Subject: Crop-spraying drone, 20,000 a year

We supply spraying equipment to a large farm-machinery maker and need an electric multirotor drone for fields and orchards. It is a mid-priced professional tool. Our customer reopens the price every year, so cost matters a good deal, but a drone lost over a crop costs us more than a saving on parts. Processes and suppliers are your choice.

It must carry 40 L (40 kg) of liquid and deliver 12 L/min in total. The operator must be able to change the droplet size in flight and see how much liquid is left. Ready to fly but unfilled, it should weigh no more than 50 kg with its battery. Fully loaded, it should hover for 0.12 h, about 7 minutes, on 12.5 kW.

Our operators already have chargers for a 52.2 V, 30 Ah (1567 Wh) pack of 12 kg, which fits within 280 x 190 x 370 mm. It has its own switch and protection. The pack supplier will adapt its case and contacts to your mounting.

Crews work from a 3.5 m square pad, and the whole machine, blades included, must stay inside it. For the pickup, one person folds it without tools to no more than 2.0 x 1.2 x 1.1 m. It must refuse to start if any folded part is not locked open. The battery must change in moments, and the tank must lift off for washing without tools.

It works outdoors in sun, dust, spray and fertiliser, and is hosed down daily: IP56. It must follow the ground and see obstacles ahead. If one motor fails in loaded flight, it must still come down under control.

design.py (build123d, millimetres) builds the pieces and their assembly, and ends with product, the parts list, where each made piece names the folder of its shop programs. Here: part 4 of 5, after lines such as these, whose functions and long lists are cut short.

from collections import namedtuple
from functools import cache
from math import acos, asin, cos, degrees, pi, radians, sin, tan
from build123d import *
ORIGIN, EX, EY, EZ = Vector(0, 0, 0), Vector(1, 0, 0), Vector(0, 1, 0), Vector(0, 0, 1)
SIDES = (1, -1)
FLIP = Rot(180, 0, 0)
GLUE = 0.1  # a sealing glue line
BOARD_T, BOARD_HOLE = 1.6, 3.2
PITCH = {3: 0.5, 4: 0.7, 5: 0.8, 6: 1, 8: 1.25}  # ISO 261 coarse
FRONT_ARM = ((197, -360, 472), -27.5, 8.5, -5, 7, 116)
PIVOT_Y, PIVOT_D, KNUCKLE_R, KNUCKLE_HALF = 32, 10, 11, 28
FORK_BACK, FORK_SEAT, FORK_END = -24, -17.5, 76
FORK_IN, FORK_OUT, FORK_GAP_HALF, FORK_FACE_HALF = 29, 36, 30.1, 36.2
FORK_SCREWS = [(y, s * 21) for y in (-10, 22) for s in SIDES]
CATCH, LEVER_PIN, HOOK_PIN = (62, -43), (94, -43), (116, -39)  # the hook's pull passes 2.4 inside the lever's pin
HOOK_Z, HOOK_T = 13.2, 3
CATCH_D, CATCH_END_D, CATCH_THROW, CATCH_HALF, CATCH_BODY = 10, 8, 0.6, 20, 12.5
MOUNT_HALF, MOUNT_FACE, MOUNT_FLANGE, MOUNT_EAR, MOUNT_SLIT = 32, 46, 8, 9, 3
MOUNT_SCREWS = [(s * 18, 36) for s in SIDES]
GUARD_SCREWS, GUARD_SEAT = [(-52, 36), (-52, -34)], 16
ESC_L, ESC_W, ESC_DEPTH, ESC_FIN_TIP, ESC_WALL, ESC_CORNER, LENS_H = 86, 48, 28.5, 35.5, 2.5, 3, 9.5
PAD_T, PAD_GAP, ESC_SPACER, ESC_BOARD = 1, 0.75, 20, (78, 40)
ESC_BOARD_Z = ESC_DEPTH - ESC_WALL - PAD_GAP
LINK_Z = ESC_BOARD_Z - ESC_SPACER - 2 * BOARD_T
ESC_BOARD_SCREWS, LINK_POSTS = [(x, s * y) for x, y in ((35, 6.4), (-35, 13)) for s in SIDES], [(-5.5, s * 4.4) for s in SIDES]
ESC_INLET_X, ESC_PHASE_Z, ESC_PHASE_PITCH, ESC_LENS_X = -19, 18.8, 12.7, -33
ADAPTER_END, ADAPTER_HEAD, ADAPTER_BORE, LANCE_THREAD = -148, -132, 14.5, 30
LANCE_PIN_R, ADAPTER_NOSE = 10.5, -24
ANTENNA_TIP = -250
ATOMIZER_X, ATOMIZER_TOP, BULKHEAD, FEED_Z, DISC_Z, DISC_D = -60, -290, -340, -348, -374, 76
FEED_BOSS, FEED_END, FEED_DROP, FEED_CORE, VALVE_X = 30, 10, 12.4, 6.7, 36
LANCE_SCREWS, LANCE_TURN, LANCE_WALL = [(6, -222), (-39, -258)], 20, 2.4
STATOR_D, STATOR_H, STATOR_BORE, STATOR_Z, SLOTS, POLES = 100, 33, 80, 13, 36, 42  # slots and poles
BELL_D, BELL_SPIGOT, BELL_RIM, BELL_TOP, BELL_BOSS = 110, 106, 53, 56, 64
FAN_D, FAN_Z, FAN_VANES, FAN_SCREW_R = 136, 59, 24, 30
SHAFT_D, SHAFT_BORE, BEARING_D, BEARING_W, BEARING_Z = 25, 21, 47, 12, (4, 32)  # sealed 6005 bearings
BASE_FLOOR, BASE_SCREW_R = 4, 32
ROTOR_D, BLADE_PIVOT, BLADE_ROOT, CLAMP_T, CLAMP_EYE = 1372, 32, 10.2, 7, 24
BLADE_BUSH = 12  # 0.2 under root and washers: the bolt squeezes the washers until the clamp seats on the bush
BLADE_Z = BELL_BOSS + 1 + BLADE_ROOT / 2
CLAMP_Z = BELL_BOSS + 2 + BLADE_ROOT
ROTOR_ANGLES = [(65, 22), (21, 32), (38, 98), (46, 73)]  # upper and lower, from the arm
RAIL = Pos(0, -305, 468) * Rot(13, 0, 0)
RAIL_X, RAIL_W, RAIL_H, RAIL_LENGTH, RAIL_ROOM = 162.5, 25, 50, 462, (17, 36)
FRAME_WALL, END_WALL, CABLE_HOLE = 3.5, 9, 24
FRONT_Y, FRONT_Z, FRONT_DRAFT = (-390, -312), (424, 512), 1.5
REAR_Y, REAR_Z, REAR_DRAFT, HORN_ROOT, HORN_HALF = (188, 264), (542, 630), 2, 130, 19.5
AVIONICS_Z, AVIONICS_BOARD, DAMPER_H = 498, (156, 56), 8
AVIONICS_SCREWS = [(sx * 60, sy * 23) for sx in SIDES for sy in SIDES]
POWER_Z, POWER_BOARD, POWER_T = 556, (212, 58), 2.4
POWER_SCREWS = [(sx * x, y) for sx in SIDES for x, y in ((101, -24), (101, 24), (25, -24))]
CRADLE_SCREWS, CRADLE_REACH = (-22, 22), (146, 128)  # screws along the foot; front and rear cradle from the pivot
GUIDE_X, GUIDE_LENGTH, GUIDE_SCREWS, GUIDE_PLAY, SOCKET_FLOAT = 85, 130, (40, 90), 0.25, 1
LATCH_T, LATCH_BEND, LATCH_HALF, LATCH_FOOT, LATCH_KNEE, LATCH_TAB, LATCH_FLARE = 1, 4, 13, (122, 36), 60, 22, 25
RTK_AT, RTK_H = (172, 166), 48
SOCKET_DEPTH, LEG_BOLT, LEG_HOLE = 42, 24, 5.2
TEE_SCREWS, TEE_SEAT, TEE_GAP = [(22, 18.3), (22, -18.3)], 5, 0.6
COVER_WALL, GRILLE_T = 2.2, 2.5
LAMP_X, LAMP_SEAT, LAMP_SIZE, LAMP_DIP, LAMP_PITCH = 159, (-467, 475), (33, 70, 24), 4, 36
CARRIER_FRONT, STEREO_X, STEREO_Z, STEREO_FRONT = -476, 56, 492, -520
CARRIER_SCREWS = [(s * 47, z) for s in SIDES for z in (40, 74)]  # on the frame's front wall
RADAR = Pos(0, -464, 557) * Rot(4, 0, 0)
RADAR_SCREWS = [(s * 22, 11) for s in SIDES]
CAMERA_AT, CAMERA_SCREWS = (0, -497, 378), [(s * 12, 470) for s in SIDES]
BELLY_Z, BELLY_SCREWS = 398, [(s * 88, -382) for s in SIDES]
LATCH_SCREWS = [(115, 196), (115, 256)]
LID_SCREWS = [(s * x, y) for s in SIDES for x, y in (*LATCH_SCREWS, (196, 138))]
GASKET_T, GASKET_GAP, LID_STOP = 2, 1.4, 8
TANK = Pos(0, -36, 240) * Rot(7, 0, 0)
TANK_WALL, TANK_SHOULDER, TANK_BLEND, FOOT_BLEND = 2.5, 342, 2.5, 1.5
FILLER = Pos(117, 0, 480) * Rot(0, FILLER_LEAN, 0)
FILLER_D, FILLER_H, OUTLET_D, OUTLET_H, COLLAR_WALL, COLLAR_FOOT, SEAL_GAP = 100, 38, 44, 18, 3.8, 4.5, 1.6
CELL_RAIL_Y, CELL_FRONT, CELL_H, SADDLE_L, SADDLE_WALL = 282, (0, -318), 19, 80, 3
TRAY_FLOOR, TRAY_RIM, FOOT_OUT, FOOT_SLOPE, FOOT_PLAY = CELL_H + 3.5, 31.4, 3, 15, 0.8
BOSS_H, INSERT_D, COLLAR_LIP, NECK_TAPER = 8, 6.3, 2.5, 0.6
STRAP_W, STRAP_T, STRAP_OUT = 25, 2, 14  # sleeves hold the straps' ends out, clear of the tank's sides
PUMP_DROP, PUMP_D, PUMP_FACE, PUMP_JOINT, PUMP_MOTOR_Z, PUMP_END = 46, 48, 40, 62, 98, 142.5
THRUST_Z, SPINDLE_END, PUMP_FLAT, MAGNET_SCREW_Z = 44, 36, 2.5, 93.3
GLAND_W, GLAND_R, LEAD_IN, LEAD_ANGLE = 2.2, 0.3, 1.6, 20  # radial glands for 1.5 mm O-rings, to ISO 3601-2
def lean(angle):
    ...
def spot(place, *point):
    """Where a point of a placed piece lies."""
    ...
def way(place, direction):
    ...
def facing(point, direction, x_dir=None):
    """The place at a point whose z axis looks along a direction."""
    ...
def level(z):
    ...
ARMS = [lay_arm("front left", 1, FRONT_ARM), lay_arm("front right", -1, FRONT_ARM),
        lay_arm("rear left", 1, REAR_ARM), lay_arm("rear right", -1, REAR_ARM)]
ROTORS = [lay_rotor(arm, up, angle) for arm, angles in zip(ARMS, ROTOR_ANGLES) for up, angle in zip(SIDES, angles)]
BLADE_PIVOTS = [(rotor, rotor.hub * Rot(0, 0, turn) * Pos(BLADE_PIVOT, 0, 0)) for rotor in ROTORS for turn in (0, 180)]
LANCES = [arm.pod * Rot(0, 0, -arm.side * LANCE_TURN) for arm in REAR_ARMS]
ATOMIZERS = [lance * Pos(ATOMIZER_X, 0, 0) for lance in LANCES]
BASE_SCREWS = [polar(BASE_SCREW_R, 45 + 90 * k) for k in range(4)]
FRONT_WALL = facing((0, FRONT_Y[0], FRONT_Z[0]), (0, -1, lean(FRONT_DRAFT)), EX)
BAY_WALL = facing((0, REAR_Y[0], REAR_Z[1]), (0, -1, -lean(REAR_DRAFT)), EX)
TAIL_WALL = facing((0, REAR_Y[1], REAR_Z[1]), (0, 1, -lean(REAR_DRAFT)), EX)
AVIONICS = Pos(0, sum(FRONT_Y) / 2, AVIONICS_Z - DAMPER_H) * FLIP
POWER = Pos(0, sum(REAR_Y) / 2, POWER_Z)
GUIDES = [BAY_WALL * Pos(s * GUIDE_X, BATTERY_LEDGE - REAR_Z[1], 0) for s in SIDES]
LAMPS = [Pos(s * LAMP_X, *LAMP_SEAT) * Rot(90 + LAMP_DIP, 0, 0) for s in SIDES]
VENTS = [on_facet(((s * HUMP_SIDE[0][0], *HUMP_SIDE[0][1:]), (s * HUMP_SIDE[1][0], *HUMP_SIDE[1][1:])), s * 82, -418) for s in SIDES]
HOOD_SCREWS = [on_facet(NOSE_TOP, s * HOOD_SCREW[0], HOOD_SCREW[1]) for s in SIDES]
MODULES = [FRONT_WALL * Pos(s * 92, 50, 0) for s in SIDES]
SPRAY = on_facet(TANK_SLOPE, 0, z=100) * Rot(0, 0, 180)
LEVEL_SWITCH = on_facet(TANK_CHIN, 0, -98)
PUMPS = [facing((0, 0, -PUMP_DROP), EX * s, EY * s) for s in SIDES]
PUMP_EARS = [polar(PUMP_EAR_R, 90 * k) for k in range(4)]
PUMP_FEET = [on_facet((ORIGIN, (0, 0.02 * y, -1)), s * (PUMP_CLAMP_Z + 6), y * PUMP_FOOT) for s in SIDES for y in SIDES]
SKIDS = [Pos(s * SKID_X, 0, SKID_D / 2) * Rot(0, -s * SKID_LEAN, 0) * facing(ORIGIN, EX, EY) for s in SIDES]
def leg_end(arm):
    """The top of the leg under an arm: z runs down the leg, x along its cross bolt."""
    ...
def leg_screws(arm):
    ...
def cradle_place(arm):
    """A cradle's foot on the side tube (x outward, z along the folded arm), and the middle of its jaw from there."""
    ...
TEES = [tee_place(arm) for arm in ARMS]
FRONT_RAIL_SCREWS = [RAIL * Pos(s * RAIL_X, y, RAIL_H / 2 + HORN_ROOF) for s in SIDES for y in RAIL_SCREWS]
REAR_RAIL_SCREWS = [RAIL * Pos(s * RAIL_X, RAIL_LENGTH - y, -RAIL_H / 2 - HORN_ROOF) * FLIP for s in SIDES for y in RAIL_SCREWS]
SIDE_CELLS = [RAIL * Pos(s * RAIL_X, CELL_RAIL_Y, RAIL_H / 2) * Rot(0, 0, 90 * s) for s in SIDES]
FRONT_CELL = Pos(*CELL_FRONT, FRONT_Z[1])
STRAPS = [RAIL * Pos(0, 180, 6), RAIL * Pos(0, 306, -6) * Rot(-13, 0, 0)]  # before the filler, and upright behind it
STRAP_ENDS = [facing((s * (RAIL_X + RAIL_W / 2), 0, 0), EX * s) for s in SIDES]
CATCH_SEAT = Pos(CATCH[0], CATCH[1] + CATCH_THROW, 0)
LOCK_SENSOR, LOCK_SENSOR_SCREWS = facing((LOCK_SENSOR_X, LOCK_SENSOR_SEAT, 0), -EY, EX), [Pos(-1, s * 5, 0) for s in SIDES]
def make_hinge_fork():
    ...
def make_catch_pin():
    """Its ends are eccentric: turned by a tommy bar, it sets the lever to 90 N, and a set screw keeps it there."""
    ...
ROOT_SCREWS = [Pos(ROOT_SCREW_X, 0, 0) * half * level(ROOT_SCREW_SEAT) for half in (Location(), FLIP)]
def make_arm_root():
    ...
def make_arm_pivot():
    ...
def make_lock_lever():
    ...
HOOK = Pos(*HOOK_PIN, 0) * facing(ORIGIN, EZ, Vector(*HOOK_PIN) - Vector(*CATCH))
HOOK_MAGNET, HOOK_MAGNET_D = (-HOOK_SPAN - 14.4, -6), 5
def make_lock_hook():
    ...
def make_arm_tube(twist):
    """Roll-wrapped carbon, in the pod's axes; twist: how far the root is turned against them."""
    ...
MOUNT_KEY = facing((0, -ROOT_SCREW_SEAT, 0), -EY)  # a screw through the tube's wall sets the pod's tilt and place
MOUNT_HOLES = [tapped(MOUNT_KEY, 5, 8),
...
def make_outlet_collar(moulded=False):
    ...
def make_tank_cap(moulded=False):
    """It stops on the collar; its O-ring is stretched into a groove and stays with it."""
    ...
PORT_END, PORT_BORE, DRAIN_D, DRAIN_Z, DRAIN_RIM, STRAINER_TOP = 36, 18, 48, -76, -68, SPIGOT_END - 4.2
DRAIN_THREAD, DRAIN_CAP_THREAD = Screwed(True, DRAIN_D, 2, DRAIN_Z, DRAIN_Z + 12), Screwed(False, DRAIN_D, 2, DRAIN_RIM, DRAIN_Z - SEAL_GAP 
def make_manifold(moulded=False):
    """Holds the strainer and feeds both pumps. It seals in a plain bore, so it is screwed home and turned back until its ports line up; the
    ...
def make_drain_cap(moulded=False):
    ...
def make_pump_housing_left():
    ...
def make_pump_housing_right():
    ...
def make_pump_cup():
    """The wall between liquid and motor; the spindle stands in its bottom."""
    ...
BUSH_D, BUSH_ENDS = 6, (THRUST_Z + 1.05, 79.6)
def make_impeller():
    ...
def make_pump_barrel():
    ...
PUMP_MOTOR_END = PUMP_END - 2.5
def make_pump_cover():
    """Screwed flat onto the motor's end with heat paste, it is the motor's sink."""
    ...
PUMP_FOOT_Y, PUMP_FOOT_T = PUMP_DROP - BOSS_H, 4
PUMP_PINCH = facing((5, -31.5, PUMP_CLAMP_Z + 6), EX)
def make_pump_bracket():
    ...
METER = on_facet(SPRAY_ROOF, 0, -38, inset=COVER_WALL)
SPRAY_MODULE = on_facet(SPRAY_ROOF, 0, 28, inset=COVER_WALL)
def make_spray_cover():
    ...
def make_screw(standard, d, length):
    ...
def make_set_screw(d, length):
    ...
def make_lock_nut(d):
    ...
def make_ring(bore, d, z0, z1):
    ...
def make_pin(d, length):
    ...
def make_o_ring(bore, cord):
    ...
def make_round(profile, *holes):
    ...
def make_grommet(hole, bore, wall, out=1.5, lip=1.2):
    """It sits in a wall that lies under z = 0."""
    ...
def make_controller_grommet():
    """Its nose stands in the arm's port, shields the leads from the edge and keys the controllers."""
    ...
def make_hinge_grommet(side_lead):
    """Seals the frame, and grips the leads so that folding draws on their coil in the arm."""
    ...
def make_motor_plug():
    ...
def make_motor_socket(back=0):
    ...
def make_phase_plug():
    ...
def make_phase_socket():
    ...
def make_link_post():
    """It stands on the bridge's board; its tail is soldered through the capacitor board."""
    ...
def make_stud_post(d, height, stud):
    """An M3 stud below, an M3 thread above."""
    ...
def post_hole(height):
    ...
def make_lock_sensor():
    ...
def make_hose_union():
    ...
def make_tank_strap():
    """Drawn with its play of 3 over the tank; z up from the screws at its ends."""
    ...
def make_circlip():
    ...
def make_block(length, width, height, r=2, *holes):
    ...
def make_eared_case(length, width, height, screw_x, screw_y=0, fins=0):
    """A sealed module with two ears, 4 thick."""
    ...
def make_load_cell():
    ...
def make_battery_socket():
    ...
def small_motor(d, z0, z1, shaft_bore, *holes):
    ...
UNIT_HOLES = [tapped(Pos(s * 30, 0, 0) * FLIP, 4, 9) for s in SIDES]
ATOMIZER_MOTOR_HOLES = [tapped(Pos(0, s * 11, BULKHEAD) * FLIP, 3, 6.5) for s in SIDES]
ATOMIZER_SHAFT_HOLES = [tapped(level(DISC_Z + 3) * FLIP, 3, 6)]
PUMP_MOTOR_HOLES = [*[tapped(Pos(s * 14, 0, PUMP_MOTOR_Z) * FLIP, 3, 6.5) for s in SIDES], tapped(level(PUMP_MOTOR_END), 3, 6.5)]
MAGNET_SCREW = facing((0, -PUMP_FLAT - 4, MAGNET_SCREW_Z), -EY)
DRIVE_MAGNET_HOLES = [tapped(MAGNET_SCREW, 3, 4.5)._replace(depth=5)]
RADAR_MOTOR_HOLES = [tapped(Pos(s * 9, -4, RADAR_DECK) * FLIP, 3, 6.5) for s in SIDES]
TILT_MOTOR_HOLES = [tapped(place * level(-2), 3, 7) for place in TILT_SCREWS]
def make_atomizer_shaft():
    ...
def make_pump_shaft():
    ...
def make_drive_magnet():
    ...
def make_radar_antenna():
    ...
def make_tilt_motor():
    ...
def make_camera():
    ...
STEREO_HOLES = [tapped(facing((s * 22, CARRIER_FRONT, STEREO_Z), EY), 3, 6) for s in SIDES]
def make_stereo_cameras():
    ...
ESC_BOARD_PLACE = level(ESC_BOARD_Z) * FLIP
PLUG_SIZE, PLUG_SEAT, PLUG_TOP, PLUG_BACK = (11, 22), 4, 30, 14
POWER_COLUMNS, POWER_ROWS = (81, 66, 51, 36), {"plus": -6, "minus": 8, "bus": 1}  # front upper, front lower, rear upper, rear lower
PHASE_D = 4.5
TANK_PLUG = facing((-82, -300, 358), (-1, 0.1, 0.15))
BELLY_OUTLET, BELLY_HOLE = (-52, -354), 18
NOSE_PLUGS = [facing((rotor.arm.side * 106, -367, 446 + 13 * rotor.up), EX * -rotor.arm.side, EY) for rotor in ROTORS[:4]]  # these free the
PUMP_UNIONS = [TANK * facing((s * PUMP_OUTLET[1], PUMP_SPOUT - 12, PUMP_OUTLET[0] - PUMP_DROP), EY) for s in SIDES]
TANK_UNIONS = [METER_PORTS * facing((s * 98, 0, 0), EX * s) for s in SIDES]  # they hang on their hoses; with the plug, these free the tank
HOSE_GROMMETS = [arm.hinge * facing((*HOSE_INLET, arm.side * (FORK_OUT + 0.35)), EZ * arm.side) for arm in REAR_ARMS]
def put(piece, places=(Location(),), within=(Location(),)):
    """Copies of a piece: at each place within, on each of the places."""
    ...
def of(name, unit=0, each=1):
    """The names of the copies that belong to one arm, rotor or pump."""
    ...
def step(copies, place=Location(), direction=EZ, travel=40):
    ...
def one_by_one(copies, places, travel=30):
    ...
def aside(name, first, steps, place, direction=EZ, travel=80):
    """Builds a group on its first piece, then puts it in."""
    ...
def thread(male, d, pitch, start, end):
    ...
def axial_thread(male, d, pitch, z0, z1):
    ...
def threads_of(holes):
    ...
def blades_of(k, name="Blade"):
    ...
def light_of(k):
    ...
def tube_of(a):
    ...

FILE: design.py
ARM_PARTS = ("Arm root", "Lever pin", ("Tube screw", 2), "Motor mount", "Mount key screw", ("Mount screw", 2), "Adapter shaft", ("Controller bracket", 2),
             ("Clamp liner", 2), ("Controller screw", 8), "Guard left", "Guard right", ("Guard screw", 2), ("Guard nut", 2))
LANCE_PARTS = ("Lance pin", "Lance stem", "Lance nut", "Lance shell left", "Lance shell right", ("Lance screw", 2), ("Atomizer screw", 2), ("Stem screw", 2),
               "Atomizer housing", "Atomizer motor", ("Atomizer motor screw", 2), "Atomizer plug", "Drip valve")
DISC_PARTS = ("Atomizer shaft", "Atomizer disc", "Atomizer top disc", "Disc screw")
PUMP_TURNING = ("Pump shaft", "Drive magnet", "Magnet screw", "Impeller", "Impeller bush", "Impeller magnet")


def motor_steps(k):
    """The shaft is pressed through the upper bearing while a tube in the empty lower seat backs its inner ring.
    The lower bearing follows, under a ram that bears on both its rings, with the shaft's head on the anvil."""
    rotor, n = ROTORS[k], lambda name, each=1: of(name, k, each)
    m, outer, inner = rotor.motor, n("Bearing outer ring", 2), n("Bearing inner ring", 2)
    return [*aside(f"{rotor.name} motor", n("Motor base"), [
        step([outer[1], inner[1]], m), step(n("Motor stator") + n("Motor winding", 2), m, travel=50),
        step(n("Motor screw", 4), m, travel=60),  # captive; the key reaches them through the bell's windows
        *aside(f"{rotor.name} bell", n("Motor bell"), [step(n("Rotor shaft"), m, travel=70), step(n("Magnet ring"), m, -EZ, 60)], m),
        step([outer[0], inner[0]], m, -EZ), {"put": n("Circlip"), "in_place": "opened"}], m), step(n("Motor fan"), m), step(n("Fan screw", 2), m)]


def blade_steps(k):
    m, washers = ROTORS[k].motor, of("Blade washer", k, 4)
    blades = [s for blade, core in zip(blades_of(k), blades_of(k, "Blade core")) for s in aside(f"whole {blade}", [core], [step([blade], m)], m)]
    return [step(of("Blade bush", k, 2), m), step(washers[::2], m), *blades, *[step(copies, m) for copies in (washers[1::2], of("Blade clamp", k), of("Blade bolt", k, 2))]]


def controller_steps(k):
    name, c, n = ROTORS[k].name, ROTORS[k].controller, lambda name, each=1: of(name, k, each)
    inside = [n("Board spacer", 4), n("Capacitor board"), n("Controller board screw", 4), n("Controller lid"), n("Controller grommet")]
    return [*aside(f"{name} controller", n("Controller case"), [
        step(n("Thermal pad"), c, -EZ), *aside(f"{name} bridge", n("Controller board"), [step(n("Link post", 2), c, -EZ)], c, -EZ),
        step(n("Phase grommet", 3), c, EX), *[step(copies, c, -EZ) for copies in inside], step(light_of(k), c)], c),
        step(n("Phase plug", 3) + n("Phase socket", 3), c)]


def lance_steps(j):
    lance, n = LANCES[j], lambda name, each=1: of(name, j, each)
    return [step(n("Lance pin"), lance, -EZ), *aside(f"lance {j + 1}", n("Lance shell right"), [
        *aside(f"atomizer {j + 1}", n("Atomizer housing"), [
            step(n("Atomizer motor") + n("Atomizer shaft"), lance, travel=90), step(n("Atomizer motor screw", 2), lance, -EZ),
            step(n("Atomizer plug"), lance), step(n("Drip valve"), lance, EX),
            *aside(f"disc {j + 1}", n("Atomizer disc"), [step(n("Atomizer top disc"), lance)], lance, -EZ), step(n("Disc screw"), lance, -EZ)], lance, EY),
        *aside(f"stem {j + 1}", n("Lance stem"), [step(n("Lance nut"), lance, -EZ, 90)], lance, EY),
        step(n("Lance shell left"), lance, EY), step(n("Lance screw", 2), lance, EY),
        *one_by_one(n("Atomizer screw", 2) + n("Stem screw", 2), [lance * p for p in ATOMIZER_SCREWS])], lance, -EZ)]


def arm_steps(a):
    arm, n = ARMS[a], lambda name, each=1: of(name, a, each)
    h, pod, hooks, brackets, screws = arm.hinge, arm.pod, n("Lock hook", 2), n("Controller bracket", 2), n("Controller screw", 8)
    return [*aside(f"{arm.name} arm", n("Arm root"), [
        step(tube_of(a), h, EX, 100), *one_by_one(n("Tube screw", 2), [h * p for p in ROOT_SCREWS]),
        step(n("Lock lever"), h, -EY), step(n("Lever pin"), h), step(n("Hook pin"), h),
        step(n("Motor mount"), pod, EX, 80), step(n("Mount key screw"), pod, -EY), step(n("Mount screw", 2), pod, travel=60), *motor_steps(2 * a), *motor_steps(2 * a + 1),
        *one_by_one(n("Clamp liner", 2), [pod * FLIP, pod]), *controller_steps(2 * a), *controller_steps(2 * a + 1),
        step(brackets[:1], pod, -EZ), step(screws[:4], pod, -EZ), step(brackets[1:], pod), step(screws[4:], pod),
        step(n("Guard left"), pod, EY, 90), step(n("Guard right"), pod, -EY, 90), step(n("Guard screw", 2), pod, EY, 90), step(n("Guard nut", 2), pod, -EY, 60),
        *blade_steps(2 * a), *blade_steps(2 * a + 1), step(n("Adapter shaft"), pod, -EZ, 110),
        *(aside(f"{arm.name} antenna", n("Antenna sleeve"), [step(n("Link antenna"), pod, travel=120)], pod, -EZ) if arm.front else lance_steps(a - 2))],
        h, Vector(0.25, 1, 0), 90), step(n("Pivot washer", 2), h, EY, 25), step(n("Arm pivot"), arm.upright, travel=80),
        step(n("Pivot screw washer"), arm.upright, -EZ, 10), step(n("Pivot screw"), arm.upright, -EZ, 15),
        *one_by_one(n("Hook washer", 2), [h, h * FLIP]), *one_by_one(hooks, [h, h * FLIP]), step(n("Lock magnet"), h, travel=10)]


def pump_steps(j):
    p, n = TANK * PUMPS[j], lambda name, each=1: of(name, j, each)
    return [*aside(f"pump {j + 1}", n("Pump barrel"), [
        step(n("Pump motor") + n("Pump shaft"), p), step(n("Pump motor screw", 2), p, -EZ), step(n("Drive magnet"), p, -EZ), step(n("Magnet screw"), p * MAGNET_SCREW),
        step(n("Pump bracket"), p, travel=70), step(n("Pump clamp screw"), p * PUMP_PINCH), step(n("Pump cup"), p, -EZ), step(n("Pump spindle"), p, -EZ),
        *aside(f"impeller {j + 1}", n("Impeller"), [step(n("Impeller bush"), p), step(n("Impeller magnet"), p)], p, -EZ),
        step(n("Thrust washer"), p, -EZ), step(n("Pump seal"), p, -EZ),
        step([("Pump housing left-1", "Pump housing right-1")[j]], p, -EZ), step(n("Pump screw", 4), p, -EZ, 20), step(n("Port seal"), p, -EZ),
        step(n("Pump cover"), p, travel=70), step(n("Pump cover screw"), p)], p), step(of("Pump foot screw", j, 2), TANK, -EZ)]


def tank_steps():
    spray = TANK * SPRAY
    return aside("tank", of("Tank"), [
        step(of("Filler collar"), TANK * FILLER), step(of("Outlet collar"), TANK, -EZ), step(of("Outlet seal"), TANK, -EZ),
        *[s for k, boss in enumerate(TANK_BOSSES) for s in aside(f"boss {k + 1}", of("Tank boss", k), [step(of("Tank insert", k), TANK * boss, -EZ)], TANK * boss)],
        step(of("Level seal"), TANK * LEVEL_SWITCH), step(of("Level switch"), TANK * LEVEL_SWITCH),
        *aside("manifold", of("Manifold"), [step(of("Strainer"), TANK, -EZ, 70),
                                            *aside("drain", of("Drain cap"), [step(of("Drain seal"), TANK)], TANK, -EZ)], TANK, -EZ),
        *pump_steps(0), *pump_steps(1), *one_by_one(of("Hose union", 0, 2), PUMP_UNIONS),
        *aside("spray box", of("Spray cover"), [step(of("Flow meter") + of("Spray module"), spray, -EZ), step(of("Spray unit screw", 0, 4), spray * METER)], spray),
        step(of("Spray cover screw", 0, 4), spray, travel=60),
        *aside("cap", of("Tank cap"), [step(of("Cap seal"), TANK * FILLER, -EZ), step(of("Cap vent"), TANK * FILLER)], TANK * FILLER)], Location(), travel=600)


def strap_steps():
    ends = [strap * end for strap in STRAPS for end in STRAP_ENDS]
    return [*one_by_one(of("Strap sleeve", 0, 4), ends), *one_by_one(of("Tank strap", 0, 2), STRAPS, 230), *one_by_one(of("Strap screw", 0, 4), ends)]


def frame_steps():
    steps = [{"put": of("Rear frame")}, step(of("Side tube left") + of("Side tube right"), RAIL, -EY, 90), step(of("Frame screw", 1, 6), RAIL, -EZ),
             step(of("Front frame"), travel=100), step(of("Frame screw", 0, 6), RAIL),
             *aside("power", of("Power board"), [step(of("Battery socket") + of("Motor socket", 0, 8))], Location(), travel=100), step(of("Power board screw", 0, 6), travel=90),
             *[step(copies, direction=-EZ, travel=90) for copies in (of("Avionics damper", 0, 4), of("Avionics board"), of("Avionics screw", 0, 4))],
             step(of("Battery guide", 0, 2), BAY_WALL), step(of("Guide screw", 0, 4), BAY_WALL),
             *[step(of(name, k, each), cell) for k, cell in enumerate([*SIDE_CELLS, FRONT_CELL]) for name, each in (("Load cell", 1), ("Load cell screw", 2))],
             step(of("Side saddle", 0, 2), RAIL), step(of("Side saddle screw", 0, 2), RAIL), step(of("Front saddle")), step(of("Saddle screw")),
             step(of("Rear radar"), REAR_RADAR), step(of("Rear radar screw", 0, 2), REAR_RADAR),
             step(of("Nose grommet") + of("Lamp grommet", 0, 2), FRONT_WALL), step(of("Tail grommet", 0, 2), TAIL_WALL),
             step(of("Radio module", 0, 2), FRONT_WALL), step(of("Module screw", 0, 4), FRONT_WALL)]
    for a, arm in enumerate(ARMS):
        foot = cradle_place(arm)[0]
        steps += [step(of("Front cradle" if arm.front else "Rear cradle", a % 2), foot, EX), step(of("Cradle screw", a, 2), foot, EX),
                  step(of("Front hinge grommet" if arm.front else "Rear hinge grommet", a % 2), arm.hinge, EX),
                  *aside(f"{arm.name} fork", of("Hinge fork", a), [step(of("Catch pin", a), arm.hinge), step(of("Catch screw", a), arm.hinge, -EX, 15)], arm.hinge, EX),
                  step(of("Fork screw", a, 4), arm.hinge, EX, 120), *arm_steps(a)]
    for k, plug in enumerate(NOSE_PLUGS):
        steps += aside(f"arm plug {k + 1}", of("Arm socket", k), [step(of("Arm plug", k), plug)], Location(), -EZ)
    return [*steps, *one_by_one(of("Hose grommet", 0, 2), HOSE_GROMMETS, 10), *sensor_steps(2, 3), step(of("Motor plug", 0, 8), travel=70)]


def gear_steps():
    steps = []
    for j in (0, 1):
        legs = []
        for a in (j, j + 2):
            leg = leg_end(ARMS[a])
            legs += [step(of(f"Leg fixing {ARMS[a].name}"), leg, -EZ, 60), step(of("Leg bolt", a), leg, EX, 50), step(of("Leg nut", a), leg, -EX)]
        steps += [*aside(f"skid {j + 1}", of("Skid", j), legs, Location(), -EZ), step(of("Leg screw", j, 2) + of("Leg screw", j + 2, 2), direction=-EZ)]
    for j, tee in enumerate(TEES[::2]):
        steps += [step(of("Tee clamp B", 2 * j) + of("Tee clamp A", 2 * j + 1), tee, -EZ), step(of("Crossbar", j), tee),
                  step(of("Tee clamp A", 2 * j) + of("Tee clamp B", 2 * j + 1), tee)]
    for a, tee in enumerate(TEES):
        steps += [step(of("Tee screw", a, 2) + of("Crossbar screw", a), tee), step(of("Tee nut", a, 3), tee, -EZ)]
    return steps


def sensor_steps(*arms):
    return [step(of(name, a, each), ARMS[a].hinge, -EY) for a in arms for name, each in (("Lock sensor", 1), ("Lock sensor screw", 2))]


def cover_steps():
    lamps = [s for j, lamp in enumerate(LAMPS) for s in (
        *aside(f"lamp {j + 1}", of("Lamp housing", j), [step(of("Spotlight", j, 2), lamp, -EZ)], lamp), step(of("Lamp screw", j, 2), lamp, -EZ, 15))]
    domes = [s for j in (0, 1) for s in aside(f"dome {j + 1}", of("Positioning dome", j), [step(of("Positioning antenna", j), direction=-EZ, travel=60)], Location())]
    return [*aside("sensors", of("Sensor carrier"), [step(of("Stereo cameras"), direction=-EY), step(of("Stereo screw", 0, 2), direction=EY, travel=100)], Location(), -EY),
            step(of("Carrier screw", 0, 4), FRONT_WALL, travel=20),
            *aside("hood", of("Nose hood"), [*lamps, *one_by_one(of("Vent grille", 0, 2), VENTS)], Location(), -EY, 220), step(of("Hood screw", 0, 2), HOOD_SCREWS[0]),
            {"put": of("Nose chin"), "path": [[0, 1.5, -20], [0, 0, -50]]}, step(of("Chin screw", 0, 4), direction=-EZ), *sensor_steps(0, 1),
            *aside("belly", of("Belly cover"), [step(of("Belly grommet"), direction=-EZ)], Location(), -EZ), step(of("Belly screw", 0, 2), direction=-EZ),
            *aside("camera", of("Camera bracket"), [step(of("Tilt motor") + of("Camera"), direction=EY), step(of("Tilt motor screw", 0, 2), TILT_SCREWS[0])], Location(), -EY),
            step(of("Camera screw", 0, 2), direction=-EY, travel=60),
            *aside("radar", of("Radar base"), [step(of("Radar motor") + of("Radar antenna"), RADAR), step(of("Radar motor screw", 0, 2), RADAR, -EZ, 60)], RADAR),
            step(of("Radar screw", 0, 2), RADAR, travel=150), step(of("Radar dome"), RADAR, travel=100),
            *one_by_one(of("Radar dome screw", 0, 2), [RADAR * place for place in RADAR_DOME_SCREWS]),
            {"put": of("Horn seal", 0, 2), "in_place": "poured"}, step(of("Lid gasket")),
            *aside("lid", of("Rear lid"), [*domes, step(of("Dome screw", 0, 4), direction=-EZ), step(of("Socket seal"), direction=-EZ)], Location()),
            step(of("Battery latch")), step(of("Lid screw", 0, 6)),
            step(of("Tail cover"), direction=EY, travel=70), step(of("Tail screw", 0, 2), TAIL_WALL, travel=80)]


def stowed(k):
    """The joint values that fold one rotor's blades side by side: along a front arm, or away from a rear one."""
    rotor = ROTORS[k]
    pointing = 180 + 16 * rotor.arm.side if rotor.arm.front else 0
    return {f"{rotor.name} rotor": pointing - 90 - ROTOR_ANGLES[k // 2][k % 2], f"{rotor.name} blade 1": 90, f"{rotor.name} blade 2": -90}


if __name__ == "__main__":
    hinges, pods = [arm.hinge for arm in ARMS], [arm.pod for arm in ARMS]
    uprights = [facing(spot(arm.hinge, 0, PIVOT_Y, 0), way(arm.upright, EZ)) for arm in ARMS]
    motors, hubs, controllers = [r.motor for r in ROTORS], [r.hub for r in ROTORS], [r.controller for r in ROTORS]
    pivots, legs, feet = [place for _, place in BLADE_PIVOTS], [leg_end(arm) for arm in ARMS], [cradle_place(arm)[0] for arm in ARMS]
    blades = {hand: [place * Rot(90 - 90 * r.up, 0, 0) * level(r.up * BLADE_Z) for r, place in BLADE_PIVOTS if r.hand == hand] for hand in SIDES}
    pumps, both = [TANK * p for p in PUMPS], [Location(), FLIP]
    motor_sockets = [POWER * Pos(s * x, POWER_ROWS["bus"], POWER_T) for s in SIDES for x in POWER_COLUMNS]
    hinge_grommets = [arm.upright * facing((FORK_BACK, 0, 0), EX, EY * arm.side) for arm in ARMS]
    domes = [LID * Pos(s * RTK_AT[0], RTK_AT[1], LID_T) for s in SIDES]
    spray_units, cells = [TANK * SPRAY * METER, TANK * SPRAY * SPRAY_MODULE], [*SIDE_CELLS, FRONT_CELL]
    socket_r = SOCKET_D / 2 - (LEG_BOLT + 25) * lean(1) + 0.05
    twist = FRONT_ARM[3] - FRONT_ARM[4]
    m3, m4_short, m4, tapping = make_screw("ISO7380", 3, 6), make_screw("ISO7380", 4, 8), make_screw("ISO7380", 4, 10), make_screw("TAPPING", 2.9, 9.5)
    m3_long, m5, m4_nut = make_screw("ISO7380", 3, 8), make_screw("ISO4762", 5, 16), make_lock_nut(4)

    assembly = Compound(children=[
        make_front_frame(),  # Front frame-1
        make_rear_frame(),  # Rear frame-1
        RAIL * Pos(RAIL_X, 0, 0) * make_side_tube_left(),  # Side tube left-1
        RAIL * Pos(-RAIL_X, 0, 0) * make_side_tube_right(),  # Side tube right-1
        *put(make_screw("ISO7380", 6, 12), FRONT_RAIL_SCREWS + REAR_RAIL_SCREWS),  # Frame screw
        NOSE_GROMMET * make_grommet(20, 16, FRAME_WALL),  # Nose grommet-1
        *put(make_grommet(16, 12, FRAME_WALL), LAMP_GROMMETS),  # Lamp grommet
        *put(make_grommet(8, 2.5, FRAME_WALL), TAIL_GROMMETS),  # Tail grommet
        *put(make_hinge_grommet(2.5), hinge_grommets[:2]),  # Front hinge grommet
        *put(make_hinge_grommet(4), hinge_grommets[2:]),  # Rear hinge grommet
        *put(make_round([(5.2, -7), (5.7, -7), (5.9, -6), (5.9, 0), (7.5, 0), (7.5, 1.2), (5.2, 1.2, 1)]), HOSE_GROMMETS),  # Hose grommet
        *put(make_front_cradle(), feet[:2]),  # Front cradle
        *put(make_rear_cradle(), feet[2:]),  # Rear cradle
        *put(m4_short, feet, [facing((CRADLE_FOOT + 0.02, 0, z), EX) for z in CRADLE_SCREWS]),  # Cradle screw

        *put(make_hinge_fork(), hinges),  # Hinge fork
        *put(make_screw("ISO4762", 6, 16), hinges, [facing((FORK_SEAT, y, z), EX) for y, z in FORK_SCREWS]),  # Fork screw
        *put(make_catch_pin(), hinges, [CATCH_SEAT]),  # Catch pin
        *put(make_set_screw(5, 6), hinges, [CATCH_SEAT * facing((-CATCH_D / 2 - 6, 0, 0), -EX)]),  # Catch screw
        *put(make_lock_sensor(), hinges, [LOCK_SENSOR]),  # Lock sensor
        *put(m3_long, hinges, [LOCK_SENSOR * screw * level(3) for screw in LOCK_SENSOR_SCREWS]),  # Lock sensor screw
        *put(make_arm_pivot(), uprights, [level(FORK_FACE_HALF)]),  # Arm pivot
        *put(make_ring(10.5, 20, 0, 2), uprights, [half * level(KNUCKLE_HALF + 0.05) for half in both]),  # Pivot washer
        *put(make_ring(6.4, 18, 0, 1.6), uprights, [FLIP * level(FORK_FACE_HALF)]),  # Pivot screw washer
        *put(make_screw("ISO7380", 6, 12), uprights, [FLIP * level(FORK_FACE_HALF + 1.6)]),  # Pivot screw
        *put(make_arm_root(), hinges),  # Arm root
        *put(make_ring(0, HOOK_MAGNET_D, 0, HOOK_T), hinges, [HOOK * Pos(*HOOK_MAGNET, HOOK_Z)]),  # Lock magnet
        *put(make_pin(6, 26), hinges, [Pos(*LEVER_PIN, -13)]),  # Lever pin
        *put(make_lock_lever(), hinges),  # Lock lever
        *put(make_pin(6, 35), hinges, [Pos(*HOOK_PIN, -17.5)]),  # Hook pin
        *put(make_ring(6.4, 12, 0, 0.5), hinges, [Pos(*HOOK_PIN, 0) * half * level(HOOK_Z - 0.55) for half in both]),  # Hook washer
        *put(make_lock_hook(), hinges, [HOOK * level(HOOK_Z), HOOK * level(-HOOK_Z - HOOK_T)]),  # Lock hook
        pods[0] * make_arm_tube(twist),  # Arm tube front left-1
        pods[1] * make_arm_tube(-twist),  # Arm tube front right-1
        *put(make_arm_tube(0), pods[2:]),  # Arm tube rear
        *put(make_screw("ISO7380", 5, 8), hinges, ROOT_SCREWS),  # Tube screw

        *put(make_motor_mount(), pods),  # Motor mount
        *put(make_screw("ISO7380", 5, 8), pods, [MOUNT_KEY]),  # Mount key screw
        *put(make_screw("ISO4762", 5, 20), pods, [Pos(x, y, MOUNT_EAR) for x, y in MOUNT_SCREWS]),  # Mount screw
        *put(make_motor_base(), motors),  # Motor base
        *put(make_screw("ISO4762", 5, 12), motors, [Pos(p) * level(BASE_FLOOR) for p in BASE_SCREWS]),  # Motor screw
        *put(make_stator(), motors),  # Motor stator
        *put(make_winding(), motors, [level(STATOR_Z) * FLIP, level(STATOR_Z + STATOR_H)]),  # Motor winding
        *put(make_ring(32.6, BEARING_D, 0, BEARING_W), motors, [level(z) for z in BEARING_Z]),  # Bearing outer ring
        *put(make_ring(SHAFT_D, 32, 0, BEARING_W), hubs, [level(z) for z in BEARING_Z]),  # Bearing inner ring
        *put(make_rotor_shaft(), hubs),  # Rotor shaft
        *put(make_circlip(), hubs),  # Circlip
        *put(make_motor_bell(), hubs),  # Motor bell
        *put(make_magnet_ring(), hubs),  # Magnet ring
        *put(make_motor_fan(), hubs),  # Motor fan
        *put(m3_long, hubs, [Pos(0, s * FAN_SCREW_R, FAN_Z + 2) for s in SIDES]),  # Fan screw
        *put(make_ring(8.3, 12, 0, BLADE_BUSH), pivots, [level(BELL_BOSS)]),  # Blade bush
        *put(make_ring(12.2, 32, 0, 1), pivots, [level(BELL_BOSS), level(CLAMP_Z - 1)]),  # Blade washer
        *put(make_blade_ccw(), blades[1]),  # Blade CCW
        *put(make_blade_core_ccw(), blades[1]),  # Blade core CCW
        *put(make_blade_cw(), blades[-1]),  # Blade CW
        *put(make_blade_core_cw(), blades[-1]),  # Blade core CW
        *put(make_blade_clamp(), hubs, [level(CLAMP_Z)]),  # Blade clamp
        *put(make_screw("ISO7380", 8, 30), pivots, [level(CLAMP_Z + CLAMP_T)]),  # Blade bolt

        *put(make_guard_left(), pods),  # Guard left
        *put(make_guard_right(), pods),  # Guard right
        *put(make_screw("ISO7380", 4, 40), pods, [facing((x, GUARD_SEAT, z), EY) for x, z in GUARD_SCREWS]),  # Guard screw
        *put(m4_nut, pods, [facing((x, -GUARD_SEAT, z), -EY) for x, z in GUARD_SCREWS]),  # Guard nut
        *put(make_controller_bracket(), pods, both),  # Controller bracket
        *put(make_clamp_liner(), pods, both),  # Clamp liner
        *put(m4, pods, [half * place for half in both for place in BRACKET_SCREWS]),  # Controller screw
        *put(make_controller_case(), controllers),  # Controller case
        *put(make_block(34, 38, PAD_T), controllers, [Pos(13, 0, ESC_BOARD_Z)]),  # Thermal pad
        *put(make_controller_board(), controllers, [ESC_BOARD_PLACE]),  # Controller board
        *put(make_link_post(), controllers, [ESC_BOARD_PLACE * Pos(*p, BOARD_T) for p in LINK_POSTS]),  # Link post
        *put(make_stud_post(5, ESC_SPACER, 6), controllers, [ESC_BOARD_PLACE * Pos(*p, BOARD_T) for p in ESC_BOARD_SCREWS]),  # Board spacer
        *put(make_capacitor_board(), controllers, [level(LINK_Z)]),  # Capacitor board
        *put(m3, controllers, [Pos(*p, LINK_Z) * FLIP for p in ESC_BOARD_SCREWS]),  # Controller board screw
        *put(make_controller_lid(), controllers, [level(-1 - GLUE)]),  # Controller lid
        *put(make_controller_grommet(), controllers, [Pos(ESC_INLET_X, 0, -1 - GLUE) * FLIP]),  # Controller grommet
        *put(make_grommet(8, PHASE_D, ESC_WALL), controllers, PHASE_OUTLETS),  # Phase grommet
        *put(make_phase_plug(), controllers, PHASE_OUTLETS),  # Phase plug
        *put(make_phase_socket(), controllers, PHASE_OUTLETS),  # Phase socket
        *put(make_arm_light(), controllers[:4], [Pos(ESC_LENS_X, 0, ESC_DEPTH + GLUE)]),  # Arm light red
        *put(make_arm_light(), controllers[4:], [Pos(ESC_LENS_X, 0, ESC_DEPTH + GLUE)]),  # Arm light green

        *put(make_adapter_shaft(), pods[:2] + LANCES),  # Adapter shaft
        *put(make_antenna_sleeve(), pods[:2]),  # Antenna sleeve
        *put(make_ring(0, 8, ANTENNA_TIP + 2.5, -170), pods[:2]),  # Link antenna
        *put(make_pin(3, 6), LANCES, [Pos(LANCE_PIN_R, 0, ADAPTER_END - 1.8)]),  # Lance pin
        *put(make_lance_stem(), LANCES),  # Lance stem
        *put(make_lance_nut(), LANCES),  # Lance nut
        *put(make_lance_shell_left(), LANCES),  # Lance shell left
        *put(make_lance_shell_right(), LANCES),  # Lance shell right
        *put(make_screw("TAPPING", 2.9, 19), LANCES, [facing((x, 12.5, z), EY) for x, z in LANCE_SCREWS]),  # Lance screw
        *put(m3_long, LANCES, ATOMIZER_SCREWS[:2]),  # Atomizer screw
        *put(m3_long, LANCES, ATOMIZER_SCREWS[2:]),  # Stem screw
        *put(make_atomizer_housing(), ATOMIZERS),  # Atomizer housing
        *put(small_motor(35, BULKHEAD, ATOMIZER_TOP, (5.06, BULKHEAD, BULKHEAD + 30.1), *ATOMIZER_MOTOR_HOLES), ATOMIZERS),  # Atomizer motor
        *put(make_atomizer_shaft(), ATOMIZERS),  # Atomizer shaft
        *put(make_ring(0, 10, 0, 8), ATOMIZERS, [Pos(10, 0, ATOMIZER_TOP)]),  # Atomizer plug
        *put(m3_long, ATOMIZERS, [Pos(0, s * 11, BULKHEAD - 2.5) * FLIP for s in SIDES]),  # Atomizer motor screw
        *put(make_drip_valve(), ATOMIZERS),  # Drip valve
        *put(make_atomizer_disc(), ATOMIZERS),  # Atomizer disc
        *put(make_atomizer_top_disc(), ATOMIZERS),  # Atomizer top disc
        *put(m3_long, ATOMIZERS, [level(DISC_Z) * FLIP]),  # Disc screw

        *put(make_skid(), SKIDS),  # Skid
        legs[0] * make_leg_fixing_front_left(),  # Leg fixing front left-1
        legs[1] * make_leg_fixing_front_right(),  # Leg fixing front right-1
        legs[2] * make_leg_fixing_rear_left(),  # Leg fixing rear left-1
        legs[3] * make_leg_fixing_rear_right(),  # Leg fixing rear right-1
        *put(m5, [place for arm in ARMS for place in leg_screws(arm)], [level(LEG_FLANGE)]),  # Leg screw

        *put(make_screw("ISO7380", 5, 40), legs, [facing((socket_r, 0, LEG_BOLT), EX)]),  # Leg bolt
        *put(make_lock_nut(5), legs, [facing((-socket_r, 0, LEG_BOLT), -EX)]),  # Leg nut
        *put(make_crossbar(), [Pos(-tee.position.X, 0, 0) * tee for tee in TEES[::2]]),  # Crossbar
        *put(make_tee_clamp_a(), TEES),  # Tee clamp A
        *put(make_tee_clamp_b(), TEES),  # Tee clamp B
        *put(make_screw("ISO7380", 4, 16), TEES, [Pos(x, y, TEE_SEAT) for x, y in TEE_SCREWS]),  # Tee screw
        *put(make_screw("ISO7380", 4, 30), TEES, [Pos(CROSSBAR_BOLT, 0, 11.6)]),  # Crossbar screw
        *put(m4_nut, TEES, [Pos(x, y, -TEE_SEAT if y else -11.6) * FLIP for x, y in TEE_BOLTS]),  # Tee nut

        POWER * make_power_board(),  # Power board-1
        *put(m3_long, [POWER], [Pos(x, y, POWER_T) for x, y in POWER_SCREWS]),  # Power board screw
        POWER * level(POWER_T) * make_battery_socket(),  # Battery socket-1
        *put(make_motor_socket(), motor_sockets),  # Motor socket
        *put(make_motor_plug(), motor_sockets),  # Motor plug
        *put(make_motor_socket(PLUG_BACK), NOSE_PLUGS),  # Arm socket
        *put(make_motor_plug(), NOSE_PLUGS),  # Arm plug
        make_battery(),  # Battery-1
        *put(make_battery_guide(), GUIDES),  # Battery guide
        *put(make_screw("ISO10642", 4, 16), GUIDES, [Pos(0, -z, 9.88) for z in GUIDE_SCREWS]),  # Guide screw
        LID * make_rear_lid(),  # Rear lid-1
        level(REAR_Z[1] - (GASKET_T - GASKET_GAP) / 2) * make_lid_gasket(),  # Lid gasket-1
        *put(make_horn_seal(), [Pos(s * RAIL_X, 0, 0) for s in SIDES]),  # Horn seal
        LID * Pos(0, sum(REAR_Y) / 2, 0) * make_socket_seal(),  # Socket seal-1
        LATCH * make_battery_latch(),  # Battery latch-1
        *put(make_screw("ISO7380", 4, 12), [LID], [Pos(*p, LID_T + LATCH_T * (p in LATCH_SCREWS)) for p in LID_SCREWS]),  # Lid screw
        *put(make_positioning_dome(), domes),  # Positioning dome
        *put(make_block(15, 15, 8), domes, [level(37.4)]),  # Positioning antenna
        *put(tapping, [LID], [place * FLIP for place in RTK_SCREWS]),  # Dome screw
        REAR_RADAR * make_eared_case(96, 70, 36, 56, -10),  # Rear radar-1
        *put(m4, REAR_RADAR_SCREWS, [level(4)]),  # Rear radar screw
        make_tail_cover(),  # Tail cover-1
        *put(m4_short, TAIL_SCREW_PLACES, [level(3)]),  # Tail screw

        AVIONICS * make_avionics_board(),  # Avionics board-1
        *put(make_stud_post(8, DAMPER_H, 6), [AVIONICS], [Pos(x, y, -DAMPER_H) for x, y in AVIONICS_SCREWS]),  # Avionics damper
        *put(m3, [AVIONICS], [Pos(x, y, BOARD_T) for x, y in AVIONICS_SCREWS]),  # Avionics screw
        *put(make_eared_case(48, 40, 16, 30, fins=8), MODULES),  # Radio module
        *put(m4, MODULES, [place * level(4) for place in MODULE_SCREWS]),  # Module screw
        make_sensor_carrier(),  # Sensor carrier-1
        *put(m4, [FRONT_WALL], [Pos(x, z, CARRIER_FLANGE) for x, z in CARRIER_SCREWS]),  # Carrier screw
        make_stereo_cameras(),  # Stereo cameras-1
        *put(m3_long, [facing((s * 22, CARRIER_FRONT + 3, STEREO_Z), EY) for s in SIDES]),  # Stereo screw
        make_nose_hood(),  # Nose hood-1
        *put(m4, HOOD_SCREWS),  # Hood screw
        *put(make_vent_grille(), VENTS),  # Vent grille
        *put(make_lamp_housing(), LAMPS),  # Lamp housing
        *put(make_round([(0, 8), (10.5, 8), (10.5, 22), (9.3, 22), (9.3, 23.5), (0, 25)]), LAMPS, [Pos(0, s * LAMP_PITCH / 2, 0) for s in SIDES]),  # Spotlight
        *put(tapping, LAMPS, [Pos(s * 8, 0, -COVER_WALL) * FLIP for s in SIDES]),  # Lamp screw
        make_nose_chin(),  # Nose chin-1
        *put(tapping, CHIN_SCREWS, [level(2.5)]),  # Chin screw
        make_belly_cover(),  # Belly cover-1
        *put(m4, [Pos(x, y, FRONT_Z[0] - 2.5) * FLIP for x, y in BELLY_SCREWS]),  # Belly screw
        Pos(*BELLY_OUTLET, BELLY_Z) * FLIP * make_grommet(BELLY_HOLE, 5, COVER_WALL),  # Belly grommet-1
        make_camera_bracket(),  # Camera bracket-1
        *put(tapping, [facing((x, CAMERA_SEAT, z), -EY) for x, z in CAMERA_SCREWS]),  # Camera screw
        make_tilt_motor(),  # Tilt motor-1
        Pos(CAMERA_AT) * make_camera(),  # Camera-1
        *put(m3_long, TILT_SCREWS),  # Tilt motor screw
        RADAR * make_radar_base(),  # Radar base-1
        *put(tapping, [RADAR], [Pos(x, y, 2.5) for x, y in RADAR_SCREWS]),  # Radar screw
        RADAR * small_motor(35, RADAR_DECK, RADAR_DECK + 18, (8.06, RADAR_DECK + 2.9, RADAR_DECK + 18), *RADAR_MOTOR_HOLES),  # Radar motor-1
        RADAR * make_radar_antenna(),  # Radar antenna-1
        *put(m3_long, [RADAR], [Pos(s * 9, -4, RADAR_DECK - 2.5) * FLIP for s in SIDES]),  # Radar motor screw
        RADAR * make_radar_dome(),  # Radar dome-1
        *put(tapping, [RADAR], RADAR_DOME_SCREWS),  # Radar dome screw

        *put(make_load_cell(), cells),  # Load cell
        *put(make_side_saddle(), SIDE_CELLS),  # Side saddle
        FRONT_CELL * make_front_saddle(),  # Front saddle-1
        *put(make_screw("ISO10642", 5, 10), SIDE_CELLS, [level(TRAY_FLOOR - 0.2)]),  # Side saddle screw
        FRONT_CELL * level(CELL_H + SADDLE_WALL) * make_screw("ISO7380", 5, 10),  # Saddle screw-1
        *put(m4, cells, [place * level(4) for place in CELL_SCREWS]),  # Load cell screw
        TANK * make_tank(),  # Tank-1
        TANK * FILLER * make_filler_collar(),  # Filler collar-1
        TANK * make_outlet_collar(),  # Outlet collar-1
        TANK * FILLER * make_tank_cap(),  # Tank cap-1
        TANK * FILLER * level(CAP_SEAT + SEAL_GAP / 2) * make_o_ring(88, 2),  # Cap seal-1
        TANK * FILLER * level(CAP_SEAT + CAP_T) * make_round([(1, -6), (5.6, -6), (7.2, -3.6), (7.2, -3), (6.5, -3), (6.5, 0), (10, 0), (9, 6), (1, 6)]),  # Cap vent-1
        TANK * LEVEL_SWITCH * make_grommet(16, 12, TANK_WALL, lip=0.8),  # Level seal-1
        TANK * LEVEL_SWITCH * make_round([(0, -22), (5.8, -22), (6.9, -4.6), (6.4, -4.1), (6.4, 1.5), (15, 1.5), (15, 5), (9, 7), (8, 14), (0, 14)]),  # Level switch-1
        *put(make_tank_boss(), [TANK], TANK_BOSSES),  # Tank boss
        *put(make_round([(2, 1), (4, 1), (4, 2), (INSERT_D / 2, 2), (INSERT_D / 2, BOSS_H), (2, BOSS_H)]), [TANK], TANK_BOSSES),  # Tank insert
        TANK * make_manifold(),  # Manifold-1
        TANK * level(sum(SPIGOT_GROOVE[1:]) / 2) * make_o_ring(37, 2),  # Outlet seal-1
        TANK * level(DRAIN_Z - SEAL_GAP / 2) * make_o_ring(41.5, 2),  # Drain seal-1
        TANK * level(DRAIN_Z - SEAL_GAP - 3) * make_ring(27, 29, 0, 46.8),  # Strainer-1
        TANK * make_drain_cap(),  # Drain cap-1
        pumps[0] * make_pump_housing_left(),  # Pump housing left-1
        pumps[1] * make_pump_housing_right(),  # Pump housing right-1
        *put(make_o_ring(17.5, 1.5), pumps, [level(PORT_END - LEAD_IN - GLAND_W / 2)]),  # Port seal
        *put(make_o_ring(41.5, 1.5), pumps, [level(PUMP_JOINT - LEAD_IN - GLAND_W / 2)]),  # Pump seal
        *put(make_pump_cup(), pumps),  # Pump cup
        *put(make_pin(4, 50), pumps, [level(SPINDLE_END)]),  # Pump spindle
        *put(make_ring(4.1, 8, THRUST_Z, THRUST_Z + 1), pumps),  # Thrust washer
        *put(make_impeller(), pumps),  # Impeller
        *put(make_ring(4.05, BUSH_D, *BUSH_ENDS), pumps),  # Impeller bush
        *put(make_ring(10, 22, 64, 78), pumps),  # Impeller magnet
        *put(make_drive_magnet(), pumps),  # Drive magnet
        *put(make_set_screw(3, 4), pumps, [MAGNET_SCREW]),  # Magnet screw
        *put(make_pump_barrel(), pumps),  # Pump barrel
        *put(make_screw("TAPPING", 2.9, 13), pumps, [Pos(p) * level(PUMP_JOINT - 3) * FLIP for p in PUMP_EARS]),  # Pump screw
        *put(small_motor(36, PUMP_MOTOR_Z, PUMP_MOTOR_END, (6.06, PUMP_MOTOR_Z, 130.1), *PUMP_MOTOR_HOLES), pumps),  # Pump motor
        *put(make_pump_shaft(), pumps),  # Pump shaft
        *put(m3_long, pumps, [Pos(s * 14, 0, PUMP_MOTOR_Z - 2.5) * FLIP for s in SIDES]),  # Pump motor screw
        *put(make_pump_cover(), [pumps[0], pumps[1] * Rot(0, 0, 180)]),  # Pump cover
        *put(m3_long, pumps, [level(PUMP_END)]),  # Pump cover screw
        *put(make_pump_bracket(), pumps),  # Pump bracket
        *put(make_screw("TAPPING", 2.9, 13), pumps, [PUMP_PINCH]),  # Pump clamp screw
        *put(m4, [TANK], [place * level(BOSS_H + PUMP_FOOT_T) for place in PUMP_FEET]),  # Pump foot screw
        TANK * SPRAY * make_spray_cover(),  # Spray cover-1
        *put(m4_short, [TANK], [place * level(BOSS_H + 2.5) for place in SPRAY_SCREWS]),  # Spray cover screw
        spray_units[0] * FLIP * make_block(120, 36, 26, 4, *UNIT_HOLES),  # Flow meter-1
        spray_units[1] * FLIP * make_block(120, 44, 17, 4, *UNIT_HOLES),  # Spray module-1
        *put(m4, spray_units, [Pos(s * 30, 0, COVER_WALL) for s in SIDES]),  # Spray unit screw
        *put(make_hose_union(), PUMP_UNIONS + TANK_UNIONS),  # Hose union
        TANK_PLUG * make_round([(2.5, 0), (4, 0), (8, 8), (8, 24), (9.5, 24), (9.5, 40), (5, 52), (2.5, 52)]),  # Tank plug-1
        *put(make_ring(4.3, 12, 0, STRAP_OUT), STRAPS, STRAP_ENDS),  # Strap sleeve
        *put(make_tank_strap(), STRAPS),  # Tank strap
        *put(make_screw("ISO7380", 4, 20), STRAPS, [end * level(STRAP_OUT + STRAP_T) for end in STRAP_ENDS]),  # Strap screw
    ])

    CAST, NYLON, POLYPROPYLENE = "aluminium A380", "PA6-GF30", "PP-GF30"
    ANODISED, CREAM = "#2b2a30 anodised", "#f0e0cb plastic"
    COAT, BLACK, CHARCOAL, SLATE, GREY = "#35343b paint", "#25252a plastic", "#47464e plastic", "#66646d plastic", "#aaa6a7 plastic"

    def made(name, material, finish, threads=(), folder=None):
        return name, {"folder": folder or name.lower().replace(" ", "_"), "material": material, "finish": finish, **({"threads": threads} if threads else {})}

    def standard(size, *names, **more):
        return [(name, {"bought": size, **more}) for name in names]

    def fasteners(size, *names):  # machine screws carry a thread-locking patch
        return standard(size, *names, material="stainless steel 304", finish="stainless steel")

    def unit(name, sold_as, grams, finish, threads=(), **more):
        return name, {"bought": sold_as, "grams": grams, "finish": finish, **({"threads": threads} if threads else {}), **more}

    STATOR = "wound stator of a frameless brushless outrunner motor, 100 x 33, 48 rpm/V, 52 V 4000 W, sensorless"
    ATOMIZER_MOTOR = "sealed brushless motor 35 x 50 with driver and 10 mm plug, 52 V 380 W, 14000 rpm"  # flinging 6 L/min at full speed takes 0.21 N m
    PUMP_MOTOR = "sealed brushless motor 36 x 42 with Hall sensors, 52 V 100 W, 9000 rpm"
    RADAR_UNIT = "scanning phased-array radar on a direct-drive motor with encoder and slip ring, 12 V 11 W"
    CAMERA_UNIT = "FPV camera with coaxial video output, on a brushless tilt motor with magnetic encoder, 12 V 3 W"

    pieces = dict([
        made("Front frame", CAST, COAT), made("Rear frame", CAST, COAT), made("Hinge fork", CAST, "#4d4746 paint"), made("Arm root", CAST, "#47464e paint"),
        *[made(f"Leg fixing {arm.name}", CAST, COAT) for arm in ARMS],
        made("Motor base", CAST, COAT), made("Motor bell", CAST, COAT), made("Controller case", CAST, "#77757a paint"),
        made("Side tube left", "aluminium 6063-T6", ANODISED), made("Side tube right", "aluminium 6063-T6", ANODISED),
        made("Motor mount", "aluminium 6061-T6", "anodised aluminium", threads_of(MOUNT_HOLES[-1:])),
        made("Skid", "aluminium 6061-T6", "#45434d paint"), made("Crossbar", "aluminium 6061-T6", COAT),
        made("Lock lever", "aluminium 6061-T6", "#55535f anodised"), made("Blade clamp", "aluminium 6061-T6", ANODISED),
        made("Lock hook", "stainless spring steel 301", "#55535f paint"), made("Controller lid", "aluminium 5052-H32", ANODISED),
        *[made(name, "stainless steel 420", "stainless steel") for name in ("Arm pivot", "Catch pin")], made("Rotor shaft", "stainless steel 303", "stainless steel"),
        made("Adapter shaft", "aluminium 7075-T6", ANODISED,
             [axial_thread(True, 18, 1, ADAPTER_TOP, ADAPTER_RELIEF[1] - MOUNT_FACE), axial_thread(True, LANCE_THREAD, 1.5, ADAPTER_END, ADAPTER_HEAD)]),
        made("Lance stem", "aluminium 6061-T6", ANODISED),
        *[made(name, NYLON, "#7c7a82 plastic") for name in ("Blade CCW", "Blade CW", "Blade core CCW", "Blade core CW")], made("Motor fan", NYLON, BLACK),
        # The guards' foam is steam-moulded expanded polypropylene
        made("Guard left", "foam", "#5d5b64 plastic"), made("Guard right", "foam", "#5d5b64 plastic"), made("Controller bracket", NYLON, "#524b50 plastic"),
        made("Arm light red", "PC", "#ff5a50 plastic", folder="arm_light"), made("Arm light green", "PC", "#58e89a plastic", folder="arm_light"),
        made("Antenna sleeve", "ASA", CHARCOAL, [axial_thread(*SLEEVE_THREAD)]),
        made("Lance nut", NYLON, CHARCOAL, [axial_thread(*NUT_THREAD)]),
        made("Lance shell left", NYLON, SLATE), made("Lance shell right", NYLON, SLATE), made("Atomizer housing", CAST, "#66646d paint"),
        made("Atomizer disc", POLYPROPYLENE, SLATE), made("Atomizer top disc", POLYPROPYLENE, SLATE),
        made("Front cradle", NYLON, BLACK), made("Rear cradle", NYLON, BLACK), made("Tee clamp A", NYLON, CHARCOAL), made("Tee clamp B", NYLON, CHARCOAL),
        made("Side saddle", NYLON, BLACK), made("Front saddle", NYLON, BLACK),
        made("Battery latch", "stainless spring steel 301", "stainless steel"), made("Lid gasket", "foam", "black rubber"), made("Tank boss", "HDPE", CREAM),
        made("Battery guide", "acetal (POM)", BLACK), made("Rear lid", "ASA", CHARCOAL), made("Positioning dome", "ASA", "#d9d8d6 plastic"),
        made("Tail cover", "ASA", SLATE), made("Sensor carrier", NYLON, BLACK), made("Nose hood", "ASA", GREY), made("Nose chin", "ASA", GREY),
        made("Belly cover", "ASA", SLATE), made("Vent grille", "ASA", CHARCOAL), made("Lamp housing", "ASA", SLATE), made("Camera bracket", "ASA", SLATE),
        made("Radar base", "ASA", "#939197 plastic"), made("Radar dome", "ASA", "#c4c1bd plastic"),
        made("Tank", "HDPE", CREAM), made("Filler collar", "HDPE", CREAM, [axial_thread(*FILLER_THREAD)]), made("Outlet collar", "HDPE", CREAM, [axial_thread(*OUTLET_THREAD)]),
        made("Tank cap", "PP", CHARCOAL, [axial_thread(*CAP_THREAD)]), made("Drain cap", POLYPROPYLENE, BLACK, [axial_thread(*DRAIN_CAP_THREAD)]),
        made("Manifold", POLYPROPYLENE, BLACK, [axial_thread(*MANIFOLD_THREAD), axial_thread(*DRAIN_THREAD)]),
        *[made(name, POLYPROPYLENE, BLACK) for name in ("Pump housing left", "Pump housing right", "Pump cup", "Impeller")],
        made("Pump barrel", NYLON, BLACK), made("Pump cover", CAST, "#47464e paint"), made("Pump bracket", NYLON, BLACK), made("Spray cover", "ASA", GREY),
        *[made(name, "FR4", "green plastic") for name in ("Controller board", "Capacitor board", "Power board", "Avionics board")],

        *[unit(f"Arm tube {which}", "carbon fibre tube 50 x 46 x 776, drilled", 355, "#463f47 plastic", material="carbon fibre") for which in ("front left", "front right", "rear")],
        unit("Motor stator", STATOR, 640, "dark grey steel"), unit("Motor winding", STATOR, 65, "copper"),
        unit("Magnet ring", "magnet ring of a frameless brushless outrunner motor, 110 x 42, 42 poles", 380, "#8f8c97 paint"),
        *standard("BEARING 6005", "Bearing outer ring", "Bearing inner ring"),
        unit("Circlip", "circlip DIN 471 25 x 1.2, stainless", 2, "stainless steel", material="stainless spring steel 301"),
        unit("Blade bush", "stainless spacer sleeve 8.3 x 12 x 12", 6, "stainless steel"), unit("Blade washer", "PTFE washer 12 x 32 x 1", 1.5, "#d9c79a plastic", material="PTFE"),
        unit("Thermal pad", "soft silicone thermal pad 34 x 38 x 1", 4, "grey rubber", material="silicone"),
        *[unit(name, sold_as, grams, "black rubber", material="rubber EPDM") for name, sold_as, grams in (
            ("Controller grommet", "sealing grommet for three leads, for a 22 mm hole", 4), ("Phase grommet", "grommet for an 8 mm hole, 2.5 mm panel", 0.3),
            ("Front hinge grommet", "split sealing grommet for six leads and a coaxial lead, for a 24 mm hole", 5),
            ("Rear hinge grommet", "split sealing grommet for seven leads, for a 24 mm hole", 5),
            ("Clamp liner", "self-adhesive rubber pad 90 x 45 x 1.5", 7), ("Socket seal", "panel sealing sleeve for a 44 x 28 socket", 4),
            ("Nose grommet", "grommet for a 20 mm hole", 1), ("Lamp grommet", "grommet for a 16 mm hole", 0.8),
            ("Tail grommet", "grommet for an 8 mm hole, 3.5 mm panel", 0.4), ("Belly grommet", "split grommet for an 18 mm hole, 2.2 mm panel", 1.6))],
        unit("Horn seal", "neutral-cure silicone sealant", 9, "black rubber", material="silicone"),
        unit("Hose grommet", "flanged nylon grommet for a 12 mm hole, 10.4 mm bore", 0.4, BLACK, material="PA6"),
        *[unit(name, "5.5 mm bullet connector pair in insulating sleeves, 100 A", 4, BLACK) for name in ("Phase plug", "Phase socket")],
        *[unit(name, f"sealed keyed {kind}, 2 x 90 A and 6 signal contacts", 14, "#e8862a plastic") for name, kind in (
            ("Motor socket", "board socket"), ("Motor plug", "cable plug"), ("Arm socket", "in-line connector pair"), ("Arm plug", "in-line connector pair"))],
        unit("Link post", "tinned brass board-to-board solder post 6 x 20", 4.9, "tin", material="brass C360"),
        *[unit(name, sold_as, grams, finish, [axial_thread(True, 3, PITCH[3], 0, -6), *threads_of([post_hole(height)])]) for name, sold_as, grams, finish, height in (
            ("Board spacer", "aluminium standoff M3 x 20, male and female", 1.2, "aluminium", ESC_SPACER),
            ("Avionics damper", "silicone vibration damper 8 x 8, M3 male and female", 1.5, "grey rubber", DAMPER_H))],
        unit("Lock sensor", "potted Hall sensor 11 x 24 x 17, sensing at its end, 12 V, open drain", 7, BLACK),
        unit("Link antenna", "dipole antenna 2.4 and 5.8 GHz, 8 x 78", 6, BLACK), unit("Positioning antenna", "RTK patch antenna 15 x 15", 12, "white plastic"),
        unit("Atomizer motor", ATOMIZER_MOTOR, 205, COAT, threads_of(ATOMIZER_MOTOR_HOLES)),
        unit("Atomizer shaft", ATOMIZER_MOTOR, 9, "stainless steel", threads_of(ATOMIZER_SHAFT_HOLES)), unit("Atomizer plug", ATOMIZER_MOTOR, 3, BLACK),
        unit("Drip valve", "anti-drip check valve, swivel elbow, M8 to 10 mm push-in, opens at 0.2 bar", 8, BLACK,
             [thread(True, 8, 1.25, (FEED_BOSS - 16, 0, FEED_Z), (FEED_BOSS, 0, FEED_Z))], material="PP"),
        unit("Pump motor", PUMP_MOTOR, 175, COAT, threads_of(PUMP_MOTOR_HOLES)), unit("Pump shaft", PUMP_MOTOR, 9, "stainless steel"),
        unit("Drive magnet", "outer magnet cup of a magnetic coupling, 38 mm, 0.3 N m", 75, "nickel", threads_of(DRIVE_MAGNET_HOLES)),
        unit("Impeller magnet", "ring magnet 22 x 10 x 14, 6 poles, sealed in PP", 26, BLACK, material="PP"),
        unit("Thrust washer", "ceramic thrust washer 4 x 8 x 1", 0.15, "white plastic"), unit("Pump spindle", "ground alumina ceramic pump shaft 4 x 50", 2.4, "white plastic"),
        unit("Impeller bush", "carbon graphite plain bearing bush 4 x 6 x 34.5", 1, BLACK),
        unit("Radar motor", RADAR_UNIT, 90, COAT, threads_of(RADAR_MOTOR_HOLES)), unit("Radar antenna", RADAR_UNIT, 95, "green plastic"),
        unit("Tilt motor", CAMERA_UNIT, 30, COAT, threads_of(TILT_MOTOR_HOLES)), unit("Camera", CAMERA_UNIT, 35, "#34303f plastic"),
        unit("Stereo cameras", "stereo depth camera module with coaxial video output, 112 mm base, 12 V 3 W", 70, BLACK, threads_of(STEREO_HOLES)),
        unit("Rear radar", "rear and downward radar module, 12 V 4 W", 190, CHARCOAL), unit("Radio module", "radio link module with video input and RTK receiver, 12 V 3 W", 65, COAT),
        unit("Spotlight", "LED spot with lens, 12 V 2 W", 7, "white plastic"),
        unit("Battery", "Li-ion flight battery 14S 52.2 V 30 Ah 1567 Wh, with BMS protection, thermistor, fuse and power switch", 12000, "#4a424f plastic"),
